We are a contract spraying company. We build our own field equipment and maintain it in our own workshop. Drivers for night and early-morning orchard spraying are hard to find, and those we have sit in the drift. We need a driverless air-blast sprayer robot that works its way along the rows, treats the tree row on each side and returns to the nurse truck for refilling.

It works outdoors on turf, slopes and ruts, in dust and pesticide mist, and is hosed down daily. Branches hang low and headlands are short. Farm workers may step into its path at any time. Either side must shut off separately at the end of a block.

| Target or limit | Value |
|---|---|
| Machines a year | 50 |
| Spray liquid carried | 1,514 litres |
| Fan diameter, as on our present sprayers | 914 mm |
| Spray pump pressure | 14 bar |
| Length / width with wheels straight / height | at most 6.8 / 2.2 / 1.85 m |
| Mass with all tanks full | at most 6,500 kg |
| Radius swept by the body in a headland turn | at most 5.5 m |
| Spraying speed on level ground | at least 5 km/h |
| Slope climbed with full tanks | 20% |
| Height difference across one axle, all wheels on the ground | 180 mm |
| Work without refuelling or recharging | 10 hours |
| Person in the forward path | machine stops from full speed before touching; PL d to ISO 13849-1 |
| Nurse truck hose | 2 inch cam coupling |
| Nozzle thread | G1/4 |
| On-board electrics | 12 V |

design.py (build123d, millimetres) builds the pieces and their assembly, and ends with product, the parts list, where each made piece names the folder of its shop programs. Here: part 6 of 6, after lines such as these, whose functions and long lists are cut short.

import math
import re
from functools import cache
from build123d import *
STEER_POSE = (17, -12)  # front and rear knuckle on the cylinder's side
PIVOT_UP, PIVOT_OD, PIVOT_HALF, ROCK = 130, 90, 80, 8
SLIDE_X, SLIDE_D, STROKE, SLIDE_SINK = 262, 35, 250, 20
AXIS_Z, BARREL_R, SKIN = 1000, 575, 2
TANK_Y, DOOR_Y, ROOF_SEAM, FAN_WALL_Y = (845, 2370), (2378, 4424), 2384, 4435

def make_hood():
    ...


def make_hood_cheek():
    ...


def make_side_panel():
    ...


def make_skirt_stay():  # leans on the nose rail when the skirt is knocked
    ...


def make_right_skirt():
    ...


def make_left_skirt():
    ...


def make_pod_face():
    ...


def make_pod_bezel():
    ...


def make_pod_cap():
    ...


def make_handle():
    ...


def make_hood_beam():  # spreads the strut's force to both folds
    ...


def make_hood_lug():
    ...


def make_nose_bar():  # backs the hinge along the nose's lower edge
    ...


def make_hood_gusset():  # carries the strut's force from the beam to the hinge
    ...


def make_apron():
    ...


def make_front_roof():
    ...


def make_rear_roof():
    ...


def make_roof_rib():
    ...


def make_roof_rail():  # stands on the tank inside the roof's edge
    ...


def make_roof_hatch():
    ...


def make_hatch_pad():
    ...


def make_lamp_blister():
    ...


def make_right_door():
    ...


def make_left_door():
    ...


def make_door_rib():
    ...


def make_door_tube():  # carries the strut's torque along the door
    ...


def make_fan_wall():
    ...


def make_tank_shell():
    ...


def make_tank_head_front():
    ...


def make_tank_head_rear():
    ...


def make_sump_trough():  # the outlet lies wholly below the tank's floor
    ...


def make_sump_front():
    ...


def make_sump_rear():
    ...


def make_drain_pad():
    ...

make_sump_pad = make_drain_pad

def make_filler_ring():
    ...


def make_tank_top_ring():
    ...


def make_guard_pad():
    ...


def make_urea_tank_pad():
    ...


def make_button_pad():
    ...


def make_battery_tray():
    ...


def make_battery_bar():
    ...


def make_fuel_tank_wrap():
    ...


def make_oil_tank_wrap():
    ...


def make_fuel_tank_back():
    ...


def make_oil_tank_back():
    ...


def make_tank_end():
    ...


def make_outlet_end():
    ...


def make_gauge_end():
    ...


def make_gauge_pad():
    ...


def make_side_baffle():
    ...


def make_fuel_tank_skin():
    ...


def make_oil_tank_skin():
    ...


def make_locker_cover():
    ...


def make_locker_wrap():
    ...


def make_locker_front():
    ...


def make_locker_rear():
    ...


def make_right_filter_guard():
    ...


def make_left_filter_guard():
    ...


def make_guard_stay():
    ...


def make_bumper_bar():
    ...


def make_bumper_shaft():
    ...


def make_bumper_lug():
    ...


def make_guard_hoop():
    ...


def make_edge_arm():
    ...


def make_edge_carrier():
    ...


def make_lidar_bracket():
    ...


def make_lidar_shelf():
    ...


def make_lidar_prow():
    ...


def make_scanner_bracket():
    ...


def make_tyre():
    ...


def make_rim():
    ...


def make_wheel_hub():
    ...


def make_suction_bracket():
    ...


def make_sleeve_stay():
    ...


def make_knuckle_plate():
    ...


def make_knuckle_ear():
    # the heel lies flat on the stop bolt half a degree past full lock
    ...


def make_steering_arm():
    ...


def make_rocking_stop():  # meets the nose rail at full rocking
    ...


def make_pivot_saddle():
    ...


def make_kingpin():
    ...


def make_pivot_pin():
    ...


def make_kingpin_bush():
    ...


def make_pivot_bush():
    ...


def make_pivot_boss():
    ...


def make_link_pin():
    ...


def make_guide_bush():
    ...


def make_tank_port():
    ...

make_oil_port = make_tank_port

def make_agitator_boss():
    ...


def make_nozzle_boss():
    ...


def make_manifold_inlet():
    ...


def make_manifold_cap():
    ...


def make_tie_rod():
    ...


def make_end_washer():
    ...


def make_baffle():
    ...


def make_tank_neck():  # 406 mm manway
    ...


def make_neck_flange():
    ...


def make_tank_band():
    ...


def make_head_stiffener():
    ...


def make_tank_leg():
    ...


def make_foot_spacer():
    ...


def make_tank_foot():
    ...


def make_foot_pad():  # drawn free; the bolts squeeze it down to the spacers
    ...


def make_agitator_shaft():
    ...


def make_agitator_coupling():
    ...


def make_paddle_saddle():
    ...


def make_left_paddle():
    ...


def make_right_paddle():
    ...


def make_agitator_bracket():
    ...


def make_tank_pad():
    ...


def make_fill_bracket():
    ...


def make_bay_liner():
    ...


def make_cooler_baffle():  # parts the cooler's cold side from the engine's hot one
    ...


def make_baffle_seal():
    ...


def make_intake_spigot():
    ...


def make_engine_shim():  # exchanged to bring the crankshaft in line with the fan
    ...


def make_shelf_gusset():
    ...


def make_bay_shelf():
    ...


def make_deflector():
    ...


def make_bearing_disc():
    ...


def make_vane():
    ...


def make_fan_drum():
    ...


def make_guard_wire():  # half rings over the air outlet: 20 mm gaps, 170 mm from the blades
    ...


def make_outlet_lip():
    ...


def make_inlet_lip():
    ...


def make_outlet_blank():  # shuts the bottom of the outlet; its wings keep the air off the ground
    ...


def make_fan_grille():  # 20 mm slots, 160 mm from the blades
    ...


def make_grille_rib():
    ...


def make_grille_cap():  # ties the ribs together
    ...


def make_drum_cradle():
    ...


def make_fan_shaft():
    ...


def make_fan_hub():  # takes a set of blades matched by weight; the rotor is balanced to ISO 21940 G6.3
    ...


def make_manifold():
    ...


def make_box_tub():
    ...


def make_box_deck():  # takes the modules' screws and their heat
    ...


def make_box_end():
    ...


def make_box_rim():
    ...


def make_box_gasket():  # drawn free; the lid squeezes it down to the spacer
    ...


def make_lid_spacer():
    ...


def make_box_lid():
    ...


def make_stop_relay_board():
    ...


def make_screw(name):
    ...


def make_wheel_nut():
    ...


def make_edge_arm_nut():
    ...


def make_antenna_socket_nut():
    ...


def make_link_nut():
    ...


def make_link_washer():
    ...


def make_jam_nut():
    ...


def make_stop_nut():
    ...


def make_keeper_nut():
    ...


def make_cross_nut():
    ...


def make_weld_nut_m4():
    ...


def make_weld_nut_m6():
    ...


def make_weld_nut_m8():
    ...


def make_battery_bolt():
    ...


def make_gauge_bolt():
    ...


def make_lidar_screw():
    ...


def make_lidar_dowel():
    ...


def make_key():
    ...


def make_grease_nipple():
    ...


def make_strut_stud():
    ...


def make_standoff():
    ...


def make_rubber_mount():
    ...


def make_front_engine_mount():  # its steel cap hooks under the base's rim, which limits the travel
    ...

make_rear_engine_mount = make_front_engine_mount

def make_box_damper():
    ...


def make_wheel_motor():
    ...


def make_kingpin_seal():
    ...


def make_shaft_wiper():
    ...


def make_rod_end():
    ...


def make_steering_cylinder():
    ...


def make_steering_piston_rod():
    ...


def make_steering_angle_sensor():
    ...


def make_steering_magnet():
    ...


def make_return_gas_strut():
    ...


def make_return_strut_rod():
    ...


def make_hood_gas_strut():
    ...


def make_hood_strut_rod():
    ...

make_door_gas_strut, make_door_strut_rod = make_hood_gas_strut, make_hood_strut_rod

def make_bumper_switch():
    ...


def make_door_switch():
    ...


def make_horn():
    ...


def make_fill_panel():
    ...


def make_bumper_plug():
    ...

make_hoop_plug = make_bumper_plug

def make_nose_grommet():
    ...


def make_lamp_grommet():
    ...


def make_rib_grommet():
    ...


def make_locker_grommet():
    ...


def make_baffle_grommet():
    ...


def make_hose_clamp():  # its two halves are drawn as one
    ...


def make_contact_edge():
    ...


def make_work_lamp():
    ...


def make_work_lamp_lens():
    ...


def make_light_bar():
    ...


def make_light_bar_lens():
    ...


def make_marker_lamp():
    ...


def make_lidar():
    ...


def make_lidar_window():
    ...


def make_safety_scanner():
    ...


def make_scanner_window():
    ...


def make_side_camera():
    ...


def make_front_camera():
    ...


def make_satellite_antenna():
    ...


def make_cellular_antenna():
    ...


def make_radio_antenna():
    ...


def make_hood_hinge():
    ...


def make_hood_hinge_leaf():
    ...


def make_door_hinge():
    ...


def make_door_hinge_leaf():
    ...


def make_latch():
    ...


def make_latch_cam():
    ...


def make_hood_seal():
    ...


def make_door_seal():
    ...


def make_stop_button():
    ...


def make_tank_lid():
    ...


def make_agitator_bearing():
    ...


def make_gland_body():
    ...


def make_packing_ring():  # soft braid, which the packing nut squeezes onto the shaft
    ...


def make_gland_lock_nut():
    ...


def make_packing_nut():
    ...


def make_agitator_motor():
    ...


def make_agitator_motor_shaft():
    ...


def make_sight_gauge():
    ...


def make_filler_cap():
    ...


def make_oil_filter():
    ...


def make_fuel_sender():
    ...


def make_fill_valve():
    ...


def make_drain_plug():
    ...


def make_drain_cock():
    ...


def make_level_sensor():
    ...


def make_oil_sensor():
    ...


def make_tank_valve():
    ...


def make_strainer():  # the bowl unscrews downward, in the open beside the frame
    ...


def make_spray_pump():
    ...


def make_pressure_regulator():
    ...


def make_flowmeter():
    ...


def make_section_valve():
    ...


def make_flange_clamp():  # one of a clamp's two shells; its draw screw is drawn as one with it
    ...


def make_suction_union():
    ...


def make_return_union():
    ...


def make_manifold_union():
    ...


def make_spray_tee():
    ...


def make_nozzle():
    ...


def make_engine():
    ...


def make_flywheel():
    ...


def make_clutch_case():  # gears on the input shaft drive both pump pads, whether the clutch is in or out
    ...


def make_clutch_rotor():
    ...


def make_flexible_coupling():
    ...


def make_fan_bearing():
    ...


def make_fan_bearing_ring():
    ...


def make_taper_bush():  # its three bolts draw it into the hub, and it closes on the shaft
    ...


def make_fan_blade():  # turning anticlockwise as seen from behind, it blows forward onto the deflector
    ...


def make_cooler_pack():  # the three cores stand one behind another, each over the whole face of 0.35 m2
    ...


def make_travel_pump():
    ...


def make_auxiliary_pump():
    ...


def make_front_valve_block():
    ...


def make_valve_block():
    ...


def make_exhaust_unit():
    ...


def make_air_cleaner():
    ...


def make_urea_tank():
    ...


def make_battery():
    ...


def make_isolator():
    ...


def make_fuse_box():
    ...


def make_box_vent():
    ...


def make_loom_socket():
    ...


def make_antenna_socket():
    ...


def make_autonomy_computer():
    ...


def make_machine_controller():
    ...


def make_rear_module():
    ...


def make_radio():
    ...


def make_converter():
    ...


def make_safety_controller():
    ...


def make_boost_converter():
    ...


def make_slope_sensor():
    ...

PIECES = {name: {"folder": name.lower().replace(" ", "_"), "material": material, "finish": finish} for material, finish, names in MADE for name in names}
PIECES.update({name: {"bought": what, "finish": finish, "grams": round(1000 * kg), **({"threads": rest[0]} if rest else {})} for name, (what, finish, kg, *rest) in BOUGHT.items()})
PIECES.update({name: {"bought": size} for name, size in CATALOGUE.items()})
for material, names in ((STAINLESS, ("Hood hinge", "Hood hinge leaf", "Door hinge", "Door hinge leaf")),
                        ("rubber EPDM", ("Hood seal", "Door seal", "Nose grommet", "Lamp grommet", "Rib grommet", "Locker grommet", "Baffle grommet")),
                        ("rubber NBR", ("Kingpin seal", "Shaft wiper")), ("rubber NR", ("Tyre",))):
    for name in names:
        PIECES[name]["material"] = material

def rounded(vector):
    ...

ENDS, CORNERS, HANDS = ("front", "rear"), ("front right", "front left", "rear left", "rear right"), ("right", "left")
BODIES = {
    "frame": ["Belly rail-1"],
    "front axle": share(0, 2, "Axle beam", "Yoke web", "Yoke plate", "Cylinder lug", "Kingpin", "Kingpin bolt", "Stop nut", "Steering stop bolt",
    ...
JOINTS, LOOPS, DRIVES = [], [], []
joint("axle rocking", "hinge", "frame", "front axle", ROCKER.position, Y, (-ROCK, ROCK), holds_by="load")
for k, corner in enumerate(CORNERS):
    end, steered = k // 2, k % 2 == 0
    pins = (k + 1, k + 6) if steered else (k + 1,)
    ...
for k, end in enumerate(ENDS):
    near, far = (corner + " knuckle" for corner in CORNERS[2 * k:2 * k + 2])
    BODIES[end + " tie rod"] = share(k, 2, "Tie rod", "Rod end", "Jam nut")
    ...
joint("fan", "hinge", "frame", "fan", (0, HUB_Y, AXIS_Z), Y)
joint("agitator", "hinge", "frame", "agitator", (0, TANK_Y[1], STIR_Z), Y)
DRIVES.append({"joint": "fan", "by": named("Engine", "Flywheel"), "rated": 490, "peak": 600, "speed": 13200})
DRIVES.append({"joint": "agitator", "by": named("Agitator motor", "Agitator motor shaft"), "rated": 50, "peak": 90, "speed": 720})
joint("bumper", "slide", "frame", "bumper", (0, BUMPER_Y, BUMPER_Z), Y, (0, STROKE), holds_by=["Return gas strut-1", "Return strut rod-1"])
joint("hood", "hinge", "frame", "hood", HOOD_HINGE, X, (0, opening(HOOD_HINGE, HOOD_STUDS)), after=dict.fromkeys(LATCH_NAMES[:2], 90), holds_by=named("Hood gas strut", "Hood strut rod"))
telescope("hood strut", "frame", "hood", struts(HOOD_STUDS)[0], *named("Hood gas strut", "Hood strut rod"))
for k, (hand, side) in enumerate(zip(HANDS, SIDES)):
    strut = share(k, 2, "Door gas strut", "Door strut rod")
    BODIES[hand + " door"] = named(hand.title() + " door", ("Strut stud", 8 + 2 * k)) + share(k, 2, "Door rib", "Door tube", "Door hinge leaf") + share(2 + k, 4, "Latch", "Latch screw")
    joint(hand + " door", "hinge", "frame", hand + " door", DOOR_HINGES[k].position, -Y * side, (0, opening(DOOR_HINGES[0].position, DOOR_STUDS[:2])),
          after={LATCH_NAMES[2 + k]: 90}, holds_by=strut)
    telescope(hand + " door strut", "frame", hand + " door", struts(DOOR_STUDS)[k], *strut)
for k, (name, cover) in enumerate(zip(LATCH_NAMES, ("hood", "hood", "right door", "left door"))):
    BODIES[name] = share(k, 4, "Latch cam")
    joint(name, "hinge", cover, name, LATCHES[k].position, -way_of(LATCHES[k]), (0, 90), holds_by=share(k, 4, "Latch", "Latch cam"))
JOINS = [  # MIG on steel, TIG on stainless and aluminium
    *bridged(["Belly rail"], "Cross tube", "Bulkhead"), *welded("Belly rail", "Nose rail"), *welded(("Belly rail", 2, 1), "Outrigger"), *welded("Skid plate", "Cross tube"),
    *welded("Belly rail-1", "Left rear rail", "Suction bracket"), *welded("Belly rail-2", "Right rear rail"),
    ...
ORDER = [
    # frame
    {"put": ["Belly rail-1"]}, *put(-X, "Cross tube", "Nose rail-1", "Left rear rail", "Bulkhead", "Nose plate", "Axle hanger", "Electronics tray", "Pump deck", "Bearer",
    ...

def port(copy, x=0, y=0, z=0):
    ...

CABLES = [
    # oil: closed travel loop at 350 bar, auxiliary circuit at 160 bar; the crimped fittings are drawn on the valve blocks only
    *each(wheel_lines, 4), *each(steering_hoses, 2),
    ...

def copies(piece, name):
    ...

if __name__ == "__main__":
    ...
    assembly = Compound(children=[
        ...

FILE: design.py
        *copies(make_rocking_stop(), "Rocking stop"),  # Rocking stop
        *copies(make_sleeve_stay(), "Sleeve stay"),  # Sleeve stay
        *copies(make_pivot_saddle(), "Pivot saddle"),  # Pivot saddle
        *copies(make_pivot_boss(), "Pivot boss"),  # Pivot boss
        *copies(make_knuckle_plate(), "Knuckle plate"),  # Knuckle plate
        *copies(make_knuckle_ear(), "Knuckle ear"),  # Knuckle ear
        *copies(make_steering_arm(), "Steering arm"),  # Steering arm
        *copies(make_bumper_lug(), "Bumper lug"),  # Bumper lug
        *copies(make_edge_arm(), "Edge arm"),  # Edge arm
        *copies(make_edge_carrier(), "Edge carrier"),  # Edge carrier
        *copies(make_suction_bracket(), "Suction bracket"),  # Suction bracket
        *copies(make_outlet_end(), "Outlet end"),  # Outlet end
        *copies(make_oil_port(), "Oil port"),  # Oil port
        *copies(make_drain_pad(), "Drain pad"),  # Drain pad
        *copies(make_urea_tank_pad(), "Urea tank pad"),  # Urea tank pad
        *copies(make_button_pad(), "Button pad"),  # Button pad
        *copies(make_cooler_baffle(), "Cooler baffle"),  # Cooler baffle
        *copies(make_intake_spigot(), "Intake spigot"),  # Intake spigot
        *copies(make_bumper_bar(), "Bumper bar"),  # Bumper bar
        *copies(make_scanner_bracket(), "Scanner bracket"),  # Scanner bracket
        *copies(make_guard_hoop(), "Guard hoop"),  # Guard hoop
        *copies(make_fuel_tank_wrap(), "Fuel tank wrap"),  # Fuel tank wrap
        *copies(make_fuel_tank_back(), "Fuel tank back"),  # Fuel tank back
        *copies(make_oil_tank_wrap(), "Oil tank wrap"),  # Oil tank wrap
        *copies(make_oil_tank_back(), "Oil tank back"),  # Oil tank back
        *copies(make_tank_end(), "Tank end"),  # Tank end
        *copies(make_gauge_end(), "Gauge end"),  # Gauge end
        *copies(make_tank_pad(), "Tank pad"),  # Tank pad
        *copies(make_filler_ring(), "Filler ring"),  # Filler ring
        *copies(make_tank_top_ring(), "Tank top ring"),  # Tank top ring
        *copies(make_guard_pad(), "Guard pad"),  # Guard pad
        *copies(make_battery_tray(), "Battery tray"),  # Battery tray
        *copies(make_battery_bar(), "Battery bar"),  # Battery bar
        *copies(make_shelf_gusset(), "Shelf gusset"),  # Shelf gusset
        *copies(make_gauge_pad(), "Gauge pad"),  # Gauge pad
        *copies(make_side_baffle(), "Side baffle"),  # Side baffle
        *copies(make_guard_stay(), "Guard stay"),  # Guard stay
        *copies(make_locker_wrap(), "Locker wrap"),  # Locker wrap
        *copies(make_locker_front(), "Locker front"),  # Locker front
        *copies(make_locker_rear(), "Locker rear"),  # Locker rear
        *copies(make_bay_liner(), "Bay liner"),  # Bay liner
        *copies(make_bay_shelf(), "Bay shelf"),  # Bay shelf
        *copies(make_kingpin(), "Kingpin"),  # Kingpin
        *copies(make_pivot_pin(), "Pivot pin"),  # Pivot pin
        *copies(make_link_pin(), "Link pin"),  # Link pin
        *copies(make_tie_rod(), "Tie rod"),  # Tie rod
        *copies(make_fan_shaft(), "Fan shaft"),  # Fan shaft
        *copies(make_kingpin_bush(), "Kingpin bush"),  # Kingpin bush
        *copies(make_pivot_bush(), "Pivot bush"),  # Pivot bush
        *copies(make_guide_bush(), "Guide bush"),  # Guide bush

        *copies(make_hood(), "Hood"),  # Hood
        *copies(make_hood_cheek(), "Hood cheek"),  # Hood cheek
        *copies(make_side_panel(), "Side panel"),  # Side panel
        *copies(make_handle(), "Handle"),  # Handle
        *copies(make_pod_face(), "Pod face"),  # Pod face
        *copies(make_pod_bezel(), "Pod bezel"),  # Pod bezel
        *copies(make_pod_cap(), "Pod cap"),  # Pod cap
        *copies(make_hood_lug(), "Hood lug"),  # Hood lug
        *copies(make_apron(), "Apron"),  # Apron
        *copies(make_right_skirt(), "Right skirt"),  # Right skirt
        *copies(make_left_skirt(), "Left skirt"),  # Left skirt
        *copies(make_lidar_bracket(), "Lidar bracket"),  # Lidar bracket
        *copies(make_lidar_shelf(), "Lidar shelf"),  # Lidar shelf
        *copies(make_lidar_prow(), "Lidar prow"),  # Lidar prow
        *copies(make_bumper_shaft(), "Bumper shaft"),  # Bumper shaft
        *copies(make_end_washer(), "End washer"),  # End washer
        *copies(make_front_roof(), "Front roof"),  # Front roof
        *copies(make_rear_roof(), "Rear roof"),  # Rear roof
        *copies(make_roof_rib(), "Roof rib"),  # Roof rib
        *copies(make_roof_rail(), "Roof rail"),  # Roof rail
        *copies(make_roof_hatch(), "Roof hatch"),  # Roof hatch
        *copies(make_hatch_pad(), "Hatch pad"),  # Hatch pad
        *copies(make_lamp_blister(), "Lamp blister"),  # Lamp blister
        *copies(make_right_door(), "Right door"),  # Right door
        *copies(make_left_door(), "Left door"),  # Left door
        *copies(make_door_rib(), "Door rib"),  # Door rib
        *copies(make_tank_shell(), "Tank shell"),  # Tank shell
        *copies(make_tank_head_front(), "Tank head front"),  # Tank head front
        *copies(make_tank_head_rear(), "Tank head rear"),  # Tank head rear
        *copies(make_baffle(), "Baffle"),  # Baffle
        *copies(make_tank_neck(), "Tank neck"),  # Tank neck
        *copies(make_neck_flange(), "Neck flange"),  # Neck flange
        *copies(make_tank_band(), "Tank band"),  # Tank band
        *copies(make_tank_foot(), "Tank foot"),  # Tank foot
        *copies(make_tank_port(), "Tank port"),  # Tank port
        *copies(make_agitator_boss(), "Agitator boss"),  # Agitator boss
        *copies(make_agitator_bracket(), "Agitator bracket"),  # Agitator bracket
        *copies(make_agitator_shaft(), "Agitator shaft"),  # Agitator shaft
        *copies(make_agitator_coupling(), "Agitator coupling"),  # Agitator coupling
        *copies(make_left_paddle(), "Left paddle"),  # Left paddle
        *copies(make_right_paddle(), "Right paddle"),  # Right paddle
        *copies(make_fuel_tank_skin(), "Fuel tank skin"),  # Fuel tank skin
        *copies(make_oil_tank_skin(), "Oil tank skin"),  # Oil tank skin
        *copies(make_locker_cover(), "Locker cover"),  # Locker cover
        *copies(make_right_filter_guard(), "Right filter guard"),  # Right filter guard
        *copies(make_left_filter_guard(), "Left filter guard"),  # Left filter guard
        *copies(make_fill_bracket(), "Fill bracket"),  # Fill bracket
        *copies(make_fan_wall(), "Fan wall"),  # Fan wall
        *copies(make_deflector(), "Deflector"),  # Deflector
        *copies(make_bearing_disc(), "Bearing disc"),  # Bearing disc
        *copies(make_vane(), "Vane"),  # Vane
        *copies(make_fan_drum(), "Fan drum"),  # Fan drum
        *copies(make_outlet_lip(), "Outlet lip"),  # Outlet lip
        *copies(make_inlet_lip(), "Inlet lip"),  # Inlet lip
        *copies(make_guard_wire(), "Guard wire"),  # Guard wire
        *copies(make_drum_cradle(), "Drum cradle"),  # Drum cradle
        *copies(make_fan_grille(), "Fan grille"),  # Fan grille
        *copies(make_manifold(), "Manifold"),  # Manifold
        *copies(make_manifold_cap(), "Manifold cap"),  # Manifold cap
        *copies(make_manifold_inlet(), "Manifold inlet"),  # Manifold inlet
        *copies(make_nozzle_boss(), "Nozzle boss"),  # Nozzle boss
        *copies(make_hood_beam(), "Hood beam"),  # Hood beam
        *copies(make_skirt_stay(), "Skirt stay"),  # Skirt stay
        *copies(make_door_tube(), "Door tube"),  # Door tube
        *copies(make_tank_leg(), "Tank leg"),  # Tank leg
        *copies(make_foot_spacer(), "Foot spacer"),  # Foot spacer
        *copies(make_head_stiffener(), "Head stiffener"),  # Head stiffener
        *copies(make_paddle_saddle(), "Paddle saddle"),  # Paddle saddle
        *copies(make_nose_bar(), "Nose bar"),  # Nose bar
        *copies(make_hood_gusset(), "Hood gusset"),  # Hood gusset
        *copies(make_sump_trough(), "Sump trough"),  # Sump trough
        *copies(make_sump_front(), "Sump front"),  # Sump front
        *copies(make_sump_rear(), "Sump rear"),  # Sump rear
        *copies(make_sump_pad(), "Sump pad"),  # Sump pad
        *copies(make_engine_shim(), "Engine shim"),  # Engine shim
        *copies(make_outlet_blank(), "Outlet blank"),  # Outlet blank
        *copies(make_grille_rib(), "Grille rib"),  # Grille rib
        *copies(make_grille_cap(), "Grille cap"),  # Grille cap
        *copies(make_fan_hub(), "Fan hub"),  # Fan hub
        *copies(make_box_tub(), "Box tub"),  # Box tub
        *copies(make_box_end(), "Box end"),  # Box end
        *copies(make_box_rim(), "Box rim"),  # Box rim
        *copies(make_box_deck(), "Box deck"),  # Box deck
        *copies(make_lid_spacer(), "Lid spacer"),  # Lid spacer
        *copies(make_box_lid(), "Box lid"),  # Box lid
        *copies(make_foot_pad(), "Foot pad"),  # Foot pad
        *copies(make_baffle_seal(), "Baffle seal"),  # Baffle seal
        *copies(make_box_gasket(), "Box gasket"),  # Box gasket
        *copies(make_stop_relay_board(), "Stop relay board"),  # Stop relay board
        *copies(make_tyre(), "Tyre"),  # Tyre
        *copies(make_rim(), "Rim"),  # Rim
        *copies(make_wheel_motor(), "Wheel motor"),  # Wheel motor
        *copies(make_wheel_hub(), "Wheel hub"),  # Wheel hub
        *copies(make_steering_cylinder(), "Steering cylinder"),  # Steering cylinder
        *copies(make_steering_piston_rod(), "Steering piston rod"),  # Steering piston rod
        *copies(make_rod_end(), "Rod end"),  # Rod end
        *copies(make_link_washer(), "Link washer"),  # Link washer
        *copies(make_kingpin_seal(), "Kingpin seal"),  # Kingpin seal
        *copies(make_shaft_wiper(), "Shaft wiper"),  # Shaft wiper
        *copies(make_grease_nipple(), "Grease nipple"),  # Grease nipple
        *copies(make_steering_angle_sensor(), "Steering angle sensor"),  # Steering angle sensor
        *copies(make_valve_block(), "Valve block"),  # Valve block
        *copies(make_front_valve_block(), "Front valve block"),  # Front valve block
        *copies(make_engine(), "Engine"),  # Engine
        *copies(make_flywheel(), "Flywheel"),  # Flywheel
        *copies(make_clutch_case(), "Clutch case"),  # Clutch case
        *copies(make_clutch_rotor(), "Clutch rotor"),  # Clutch rotor
        *copies(make_rubber_mount(), "Rubber mount"),  # Rubber mount
        *copies(make_front_engine_mount(), "Front engine mount"),  # Front engine mount
        *copies(make_rear_engine_mount(), "Rear engine mount"),  # Rear engine mount
        *copies(make_cooler_pack(), "Cooler pack"),  # Cooler pack
        *copies(make_travel_pump(), "Travel pump"),  # Travel pump
        *copies(make_auxiliary_pump(), "Auxiliary pump"),  # Auxiliary pump
        *copies(make_exhaust_unit(), "Exhaust unit"),  # Exhaust unit
        *copies(make_air_cleaner(), "Air cleaner"),  # Air cleaner
        *copies(make_urea_tank(), "Urea tank"),  # Urea tank
        *copies(make_flexible_coupling(), "Flexible coupling"),  # Flexible coupling
        *copies(make_key(), "Key"),  # Key
        *copies(make_taper_bush(), "Taper bush"),  # Taper bush
        *copies(make_fan_bearing(), "Fan bearing"),  # Fan bearing
        *copies(make_fan_bearing_ring(), "Fan bearing ring"),  # Fan bearing ring
        *copies(make_fan_blade(), "Fan blade"),  # Fan blade
        *copies(make_nozzle(), "Nozzle"),  # Nozzle
        *copies(make_suction_union(), "Suction union"),  # Suction union
        *copies(make_return_union(), "Return union"),  # Return union
        *copies(make_manifold_union(), "Manifold union"),  # Manifold union
        *copies(make_spray_tee(), "Spray tee"),  # Spray tee
        *copies(make_flange_clamp(), "Flange clamp"),  # Flange clamp
        *copies(make_tank_valve(), "Tank valve"),  # Tank valve
        *copies(make_drain_cock(), "Drain cock"),  # Drain cock
        *copies(make_drain_plug(), "Drain plug"),  # Drain plug
        *copies(make_level_sensor(), "Level sensor"),  # Level sensor
        *copies(make_oil_sensor(), "Oil sensor"),  # Oil sensor
        *copies(make_fill_panel(), "Fill panel"),  # Fill panel
        *copies(make_strainer(), "Strainer"),  # Strainer
        *copies(make_spray_pump(), "Spray pump"),  # Spray pump
        *copies(make_pressure_regulator(), "Pressure regulator"),  # Pressure regulator
        *copies(make_flowmeter(), "Flowmeter"),  # Flowmeter
        *copies(make_section_valve(), "Section valve"),  # Section valve
        *copies(make_fill_valve(), "Fill valve"),  # Fill valve
        *copies(make_tank_lid(), "Tank lid"),  # Tank lid
        *copies(make_agitator_bearing(), "Agitator bearing"),  # Agitator bearing
        *copies(make_gland_body(), "Gland body"),  # Gland body
        *copies(make_packing_ring(), "Packing ring"),  # Packing ring
        *copies(make_packing_nut(), "Packing nut"),  # Packing nut
        *copies(make_gland_lock_nut(), "Gland lock nut"),  # Gland lock nut
        *copies(make_agitator_motor(), "Agitator motor"),  # Agitator motor
        *copies(make_agitator_motor_shaft(), "Agitator motor shaft"),  # Agitator motor shaft
        *copies(make_sight_gauge(), "Sight gauge"),  # Sight gauge
        *copies(make_filler_cap(), "Filler cap"),  # Filler cap
        *copies(make_oil_filter(), "Oil filter"),  # Oil filter
        *copies(make_fuel_sender(), "Fuel sender"),  # Fuel sender
        *copies(make_battery(), "Battery"),  # Battery
        *copies(make_isolator(), "Isolator"),  # Isolator
        *copies(make_fuse_box(), "Fuse box"),  # Fuse box
        *copies(make_rear_module(), "Rear module"),  # Rear module
        *copies(make_autonomy_computer(), "Autonomy computer"),  # Autonomy computer
        *copies(make_machine_controller(), "Machine controller"),  # Machine controller
        *copies(make_radio(), "Radio"),  # Radio
        *copies(make_converter(), "Converter"),  # Converter
        *copies(make_safety_controller(), "Safety controller"),  # Safety controller
        *copies(make_boost_converter(), "Boost converter"),  # Boost converter
        *copies(make_slope_sensor(), "Slope sensor"),  # Slope sensor
        *copies(make_loom_socket(), "Loom socket"),  # Loom socket
        *copies(make_antenna_socket(), "Antenna socket"),  # Antenna socket
        *copies(make_antenna_socket_nut(), "Antenna socket nut"),  # Antenna socket nut
        *copies(make_box_vent(), "Box vent"),  # Box vent
        *copies(make_box_damper(), "Box damper"),  # Box damper
        *copies(make_standoff(), "Standoff"),  # Standoff
        *copies(make_stop_button(), "Stop button"),  # Stop button
        *copies(make_bumper_switch(), "Bumper switch"),  # Bumper switch
        *copies(make_door_switch(), "Door switch"),  # Door switch
        *copies(make_horn(), "Horn"),  # Horn
        *copies(make_bumper_plug(), "Bumper plug"),  # Bumper plug
        *copies(make_hoop_plug(), "Hoop plug"),  # Hoop plug
        *copies(make_nose_grommet(), "Nose grommet"),  # Nose grommet
        *copies(make_lamp_grommet(), "Lamp grommet"),  # Lamp grommet
        *copies(make_rib_grommet(), "Rib grommet"),  # Rib grommet
        *copies(make_locker_grommet(), "Locker grommet"),  # Locker grommet
        *copies(make_baffle_grommet(), "Baffle grommet"),  # Baffle grommet
        *copies(make_hose_clamp(), "Hose clamp"),  # Hose clamp
        *copies(make_contact_edge(), "Contact edge"),  # Contact edge
        *copies(make_lidar(), "Lidar"),  # Lidar
        *copies(make_lidar_window(), "Lidar window"),  # Lidar window
        *copies(make_safety_scanner(), "Safety scanner"),  # Safety scanner
        *copies(make_scanner_window(), "Scanner window"),  # Scanner window
        *copies(make_work_lamp(), "Work lamp"),  # Work lamp
        *copies(make_work_lamp_lens(), "Work lamp lens"),  # Work lamp lens
        *copies(make_light_bar(), "Light bar"),  # Light bar
        *copies(make_light_bar_lens(), "Light bar lens"),  # Light bar lens
        *copies(make_marker_lamp(), "Marker lamp"),  # Marker lamp
        *copies(make_side_camera(), "Side camera"),  # Side camera
        *copies(make_front_camera(), "Front camera"),  # Front camera
        *copies(make_satellite_antenna(), "Satellite antenna"),  # Satellite antenna
        *copies(make_cellular_antenna(), "Cellular antenna"),  # Cellular antenna
        *copies(make_radio_antenna(), "Radio antenna"),  # Radio antenna
        *copies(make_hood_hinge(), "Hood hinge"),  # Hood hinge
        *copies(make_hood_hinge_leaf(), "Hood hinge leaf"),  # Hood hinge leaf
        *copies(make_door_hinge(), "Door hinge"),  # Door hinge
        *copies(make_door_hinge_leaf(), "Door hinge leaf"),  # Door hinge leaf
        *copies(make_latch(), "Latch"),  # Latch
        *copies(make_latch_cam(), "Latch cam"),  # Latch cam
        *copies(make_hood_seal(), "Hood seal"),  # Hood seal
        *copies(make_door_seal(), "Door seal"),  # Door seal
        *copies(make_return_gas_strut(), "Return gas strut"),  # Return gas strut
        *copies(make_return_strut_rod(), "Return strut rod"),  # Return strut rod
        *copies(make_hood_gas_strut(), "Hood gas strut"),  # Hood gas strut
        *copies(make_hood_strut_rod(), "Hood strut rod"),  # Hood strut rod
        *copies(make_door_gas_strut(), "Door gas strut"),  # Door gas strut
        *copies(make_door_strut_rod(), "Door strut rod"),  # Door strut rod
        *copies(make_weld_nut_m4(), "Weld nut M4"),  # Weld nut M4
        *copies(make_weld_nut_m6(), "Weld nut M6"),  # Weld nut M6
        *copies(make_weld_nut_m8(), "Weld nut M8"),  # Weld nut M8
        *copies(make_battery_bolt(), "Battery bolt"),  # Battery bolt
        *copies(make_gauge_bolt(), "Gauge bolt"),  # Gauge bolt
        *copies(make_lidar_screw(), "Lidar screw"),  # Lidar screw
        *copies(make_strut_stud(), "Strut stud"),  # Strut stud
        *copies(make_wheel_nut(), "Wheel nut"),  # Wheel nut
        *copies(make_link_nut(), "Link nut"),  # Link nut
        *copies(make_edge_arm_nut(), "Edge arm nut"),  # Edge arm nut
        *copies(make_jam_nut(), "Jam nut"),  # Jam nut
        *copies(make_stop_nut(), "Stop nut"),  # Stop nut
        *copies(make_keeper_nut(), "Keeper nut"),  # Keeper nut
        *copies(make_cross_nut(), "Cross nut"),  # Cross nut
        *copies(make_steering_magnet(), "Steering magnet"),  # Steering magnet
        *copies(make_lidar_dowel(), "Lidar dowel"),  # Lidar dowel
        *copies(make_screw("Motor bolt"), "Motor bolt"),  # Motor bolt
        *copies(make_screw("Kingpin bolt"), "Kingpin bolt"),  # Kingpin bolt
        *copies(make_screw("Pivot bolt"), "Pivot bolt"),  # Pivot bolt
        *copies(make_screw("Steering stop bolt"), "Steering stop bolt"),  # Steering stop bolt
        *copies(make_screw("Hose clamp screw"), "Hose clamp screw"),  # Hose clamp screw
        *copies(make_screw("Sensor screw"), "Sensor screw"),  # Sensor screw
        *copies(make_screw("Shaft end bolt"), "Shaft end bolt"),  # Shaft end bolt
        *copies(make_screw("Switch screw"), "Switch screw"),  # Switch screw
        *copies(make_screw("Door switch screw"), "Door switch screw"),  # Door switch screw
        *copies(make_screw("Horn screw"), "Horn screw"),  # Horn screw
        *copies(make_screw("Earth bolt"), "Earth bolt"),  # Earth bolt
        *copies(make_screw("Edge arm bolt"), "Edge arm bolt"),  # Edge arm bolt
        *copies(make_screw("Edge screw"), "Edge screw"),  # Edge screw
        *copies(make_screw("Lamp screw"), "Lamp screw"),  # Lamp screw
        *copies(make_screw("Lidar bracket screw"), "Lidar bracket screw"),  # Lidar bracket screw
        *copies(make_screw("Scanner screw"), "Scanner screw"),  # Scanner screw
        *copies(make_screw("Apron screw"), "Apron screw"),  # Apron screw
        *copies(make_screw("Light bar screw"), "Light bar screw"),  # Light bar screw
        *copies(make_screw("Marker screw"), "Marker screw"),  # Marker screw
        *copies(make_screw("Camera screw"), "Camera screw"),  # Camera screw
        *copies(make_screw("Bezel screw"), "Bezel screw"),  # Bezel screw
        *copies(make_screw("Latch screw"), "Latch screw"),  # Latch screw
        *copies(make_screw("Keeper bolt"), "Keeper bolt"),  # Keeper bolt
        *copies(make_screw("Skirt screw"), "Skirt screw"),  # Skirt screw
        *copies(make_screw("Roof screw"), "Roof screw"),  # Roof screw
        *copies(make_screw("Rib screw"), "Rib screw"),  # Rib screw
        *copies(make_screw("Wall screw"), "Wall screw"),  # Wall screw
        *copies(make_screw("Hatch screw"), "Hatch screw"),  # Hatch screw
        *copies(make_screw("Antenna screw"), "Antenna screw"),  # Antenna screw
        *copies(make_screw("Stub screw"), "Stub screw"),  # Stub screw
        *copies(make_screw("Liner screw"), "Liner screw"),  # Liner screw
        *copies(make_screw("Lid screw"), "Lid screw"),  # Lid screw
        *copies(make_screw("Tank bolt"), "Tank bolt"),  # Tank bolt
        *copies(make_screw("Paddle screw"), "Paddle screw"),  # Paddle screw
        *copies(make_screw("Cross bolt"), "Cross bolt"),  # Cross bolt
        *copies(make_screw("Agitator motor bolt"), "Agitator motor bolt"),  # Agitator motor bolt
        *copies(make_screw("Side tank bolt"), "Side tank bolt"),  # Side tank bolt
        *copies(make_screw("Filler screw"), "Filler screw"),  # Filler screw
        *copies(make_screw("Tank top screw"), "Tank top screw"),  # Tank top screw
        *copies(make_screw("Guard screw"), "Guard screw"),  # Guard screw
        *copies(make_screw("Guard foot screw"), "Guard foot screw"),  # Guard foot screw
        *copies(make_screw("Locker front screw"), "Locker front screw"),  # Locker front screw
        *copies(make_screw("Locker rear screw"), "Locker rear screw"),  # Locker rear screw
        *copies(make_screw("Isolator screw"), "Isolator screw"),  # Isolator screw
        *copies(make_screw("Fuse box screw"), "Fuse box screw"),  # Fuse box screw
        *copies(make_screw("Fill bracket screw"), "Fill bracket screw"),  # Fill bracket screw
        *copies(make_screw("Fill valve screw"), "Fill valve screw"),  # Fill valve screw
        *copies(make_screw("Mount bolt"), "Mount bolt"),  # Mount bolt
        *copies(make_screw("Bell bolt"), "Bell bolt"),  # Bell bolt
        *copies(make_screw("Drive plate bolt"), "Drive plate bolt"),  # Drive plate bolt
        *copies(make_screw("Travel pump bolt"), "Travel pump bolt"),  # Travel pump bolt
        *copies(make_screw("Auxiliary pump bolt"), "Auxiliary pump bolt"),  # Auxiliary pump bolt
        *copies(make_screw("Shelf bolt"), "Shelf bolt"),  # Shelf bolt
        *copies(make_screw("Shelf unit bolt"), "Shelf unit bolt"),  # Shelf unit bolt
        *copies(make_screw("Urea tank bolt"), "Urea tank bolt"),  # Urea tank bolt
        *copies(make_screw("Baffle screw"), "Baffle screw"),  # Baffle screw
        *copies(make_screw("Valve block bolt"), "Valve block bolt"),  # Valve block bolt
        *copies(make_screw("Rear module screw"), "Rear module screw"),  # Rear module screw
        *copies(make_screw("Strainer bolt"), "Strainer bolt"),  # Strainer bolt
        *copies(make_screw("Spray pump bolt"), "Spray pump bolt"),  # Spray pump bolt
        *copies(make_screw("Spray line bolt"), "Spray line bolt"),  # Spray line bolt
        *copies(make_screw("Fan wall bolt"), "Fan wall bolt"),  # Fan wall bolt
        *copies(make_screw("Cradle bolt"), "Cradle bolt"),  # Cradle bolt
        *copies(make_screw("Bearing bolt"), "Bearing bolt"),  # Bearing bolt
        *copies(make_screw("Bearing set screw"), "Bearing set screw"),  # Bearing set screw
        *copies(make_screw("Coupling set screw"), "Coupling set screw"),  # Coupling set screw
        *copies(make_screw("Blade bolt"), "Blade bolt"),  # Blade bolt
        *copies(make_screw("Taper bush bolt"), "Taper bush bolt"),  # Taper bush bolt
        *copies(make_screw("Grille screw"), "Grille screw"),  # Grille screw
        *copies(make_screw("Stop button screw"), "Stop button screw"),  # Stop button screw
        *copies(make_screw("Locker unit screw"), "Locker unit screw"),  # Locker unit screw
        *copies(make_screw("Damper screw"), "Damper screw"),  # Damper screw
        *copies(make_screw("Box lid screw"), "Box lid screw"),  # Box lid screw
        *copies(make_screw("Socket screw"), "Socket screw"),  # Socket screw
        *copies(make_screw("Module screw"), "Module screw"),  # Module screw
        *copies(make_screw("Safety module screw"), "Safety module screw"),  # Safety module screw
        *copies(make_screw("Board screw"), "Board screw"),  # Board screw
    ])

    product = {
        "name": "Autonomous orchard sprayer robot",
        "yearly": 50,
        "pieces": PIECES,
        "bodies": BODIES,
        "joins": JOINS,
        "joints": JOINTS,
        "loops": LOOPS,
        "stops": [{"joint": "bumper", "at": 0, "between": ["End washer-1", "Guide bush-2"]},
                  {"joint": "bumper", "at": STROKE, "between": ["Bumper bar-1", "Guide bush-1"]},
                  {"joint": "axle rocking", "at": ROCK, "between": ["Rocking stop-1", "Nose rail-2"]},
                  {"joint": "axle rocking", "at": -ROCK, "between": ["Rocking stop-2", "Nose rail-1"]}],
        "drives": DRIVES,
        "rolls": {"along": [0, -1, 0], "wheels": [[corner + " wheel", f"Tyre-{k + 1}"] for k, corner in enumerate(CORNERS)]},
        "tools": [{"on": "Tank shell-1", "at": [0, sum(TANK_Y) / 2, AXIS_Z - BARREL_R + SKIN], "payload_kg": 1514}],
        "carries": [{"on": ["Tank shell-1"], "newtons": 14850}],
        # Rails: battery 12 V 105 Ah -> isolator -> fuse box, and starter (600 A on 70 mm2), at whose post the alternator (14 V 120 A) feeds in.
        #   Front feed 12 V 40 A on 6 mm2 -> socket 4 -> machine controller, stop relay board, and converter (12 V 15 A: computer, radio, lidar, cameras).
        #   Converter -> boost converter (24 V 0.8 A) -> safety controller, and through it the slope sensor and, by socket 1, the safety scanner.
        #   Rear feed 12 V 20 A, CAN and stop loop -> main loom -> rear module.
        # Machine controller: work lamps, light bar, hood markers, horn, front wheel encoders and steering sensor (sockets 1, 2), front valve block (socket 3), oil sensor (socket 4).
        # Computer: lidar and five cameras (sockets 1, 2), satellite antennas (coaxial, left TNC sockets). Radio: three antennas (coaxial, right TNC sockets).
        # Rear module: engine controller (J1939), travel pump, clutch, rear valve block (steering, brakes, spray pump, agitator),
        #   regulator, flowmeter, section valves, level sensor, roof markers, fuel sender, rear wheel encoders and steering sensor. Fuse box: fill panel (CAN).
        # Engine controller, 12 V 25 A from the starter post: urea tank (pump, level) and exhaust unit (injector, NOx and temperature sensors).
        # Safety controller: reads the scanner's two safe outputs (socket 1), and picks its field by the row width that is set and by the front steering sensor, checked against the front wheel
        #   encoders (sockets 1, 2). One of its contacts lies in each channel of the stop loop; both open on a broken field, a fault or a loss of supply,
        #   and above the speed cap, which follows from the field's width, the steering, the slope sensor and the direction of travel.
        # Stop loop, two channels: three stop buttons, two door switches, bumper switches, contact edge and safety controller. Each channel holds one force-guided relay,
        #   which stays dropped until the reset button on the fill panel is pressed; a welded contact bars the reset. Contacts of both, in series,
        #   feed two outputs of 5 A, fused at 7.5 A, through the looms: travel pump and brake release; engine enable, clutch and the spray pump's oil valve.
        "cables": CABLES,
        "order": ORDER,
        "show": [{"move": {"front steering": -STEER_POSE[0], "rear steering": -STEER_POSE[1]}, "light": True, "seconds": 1},
                 {"move": {"roll": 2500, "fan": 2160, "agitator": 720}, "seconds": 2.5, "steady": True},
                 {"move": {"front steering": -STEER_POSE[0] - 25, "rear steering": -STEER_POSE[1] + 25, "fan": 3240, "agitator": 1080}, "seconds": 1.5},
                 {"move": {"front steering": 0, "rear steering": 0, "fan": 4320, "agitator": 1440}, "seconds": 2}],
        "spec": {"size": [6100, 1830, 1650],
                 "grams": 4010000, "volts": 12, "use": "vehicle, outdoor",
                 # the tank under its own head, and a manifold at the pump's pressure
                 "flows": [{"of": "water", "bar": 0.11, "in": rounded(port("Tank port-3", z=40)), "out": rounded(port("Tank port-1", z=40)), "bore": 36},
                           {"of": "water", "bar": 14, "in": rounded(port("Manifold union", z=20)), "out": rounded(port("Nozzle-14", z=30)), "bore": 5}]},
    }
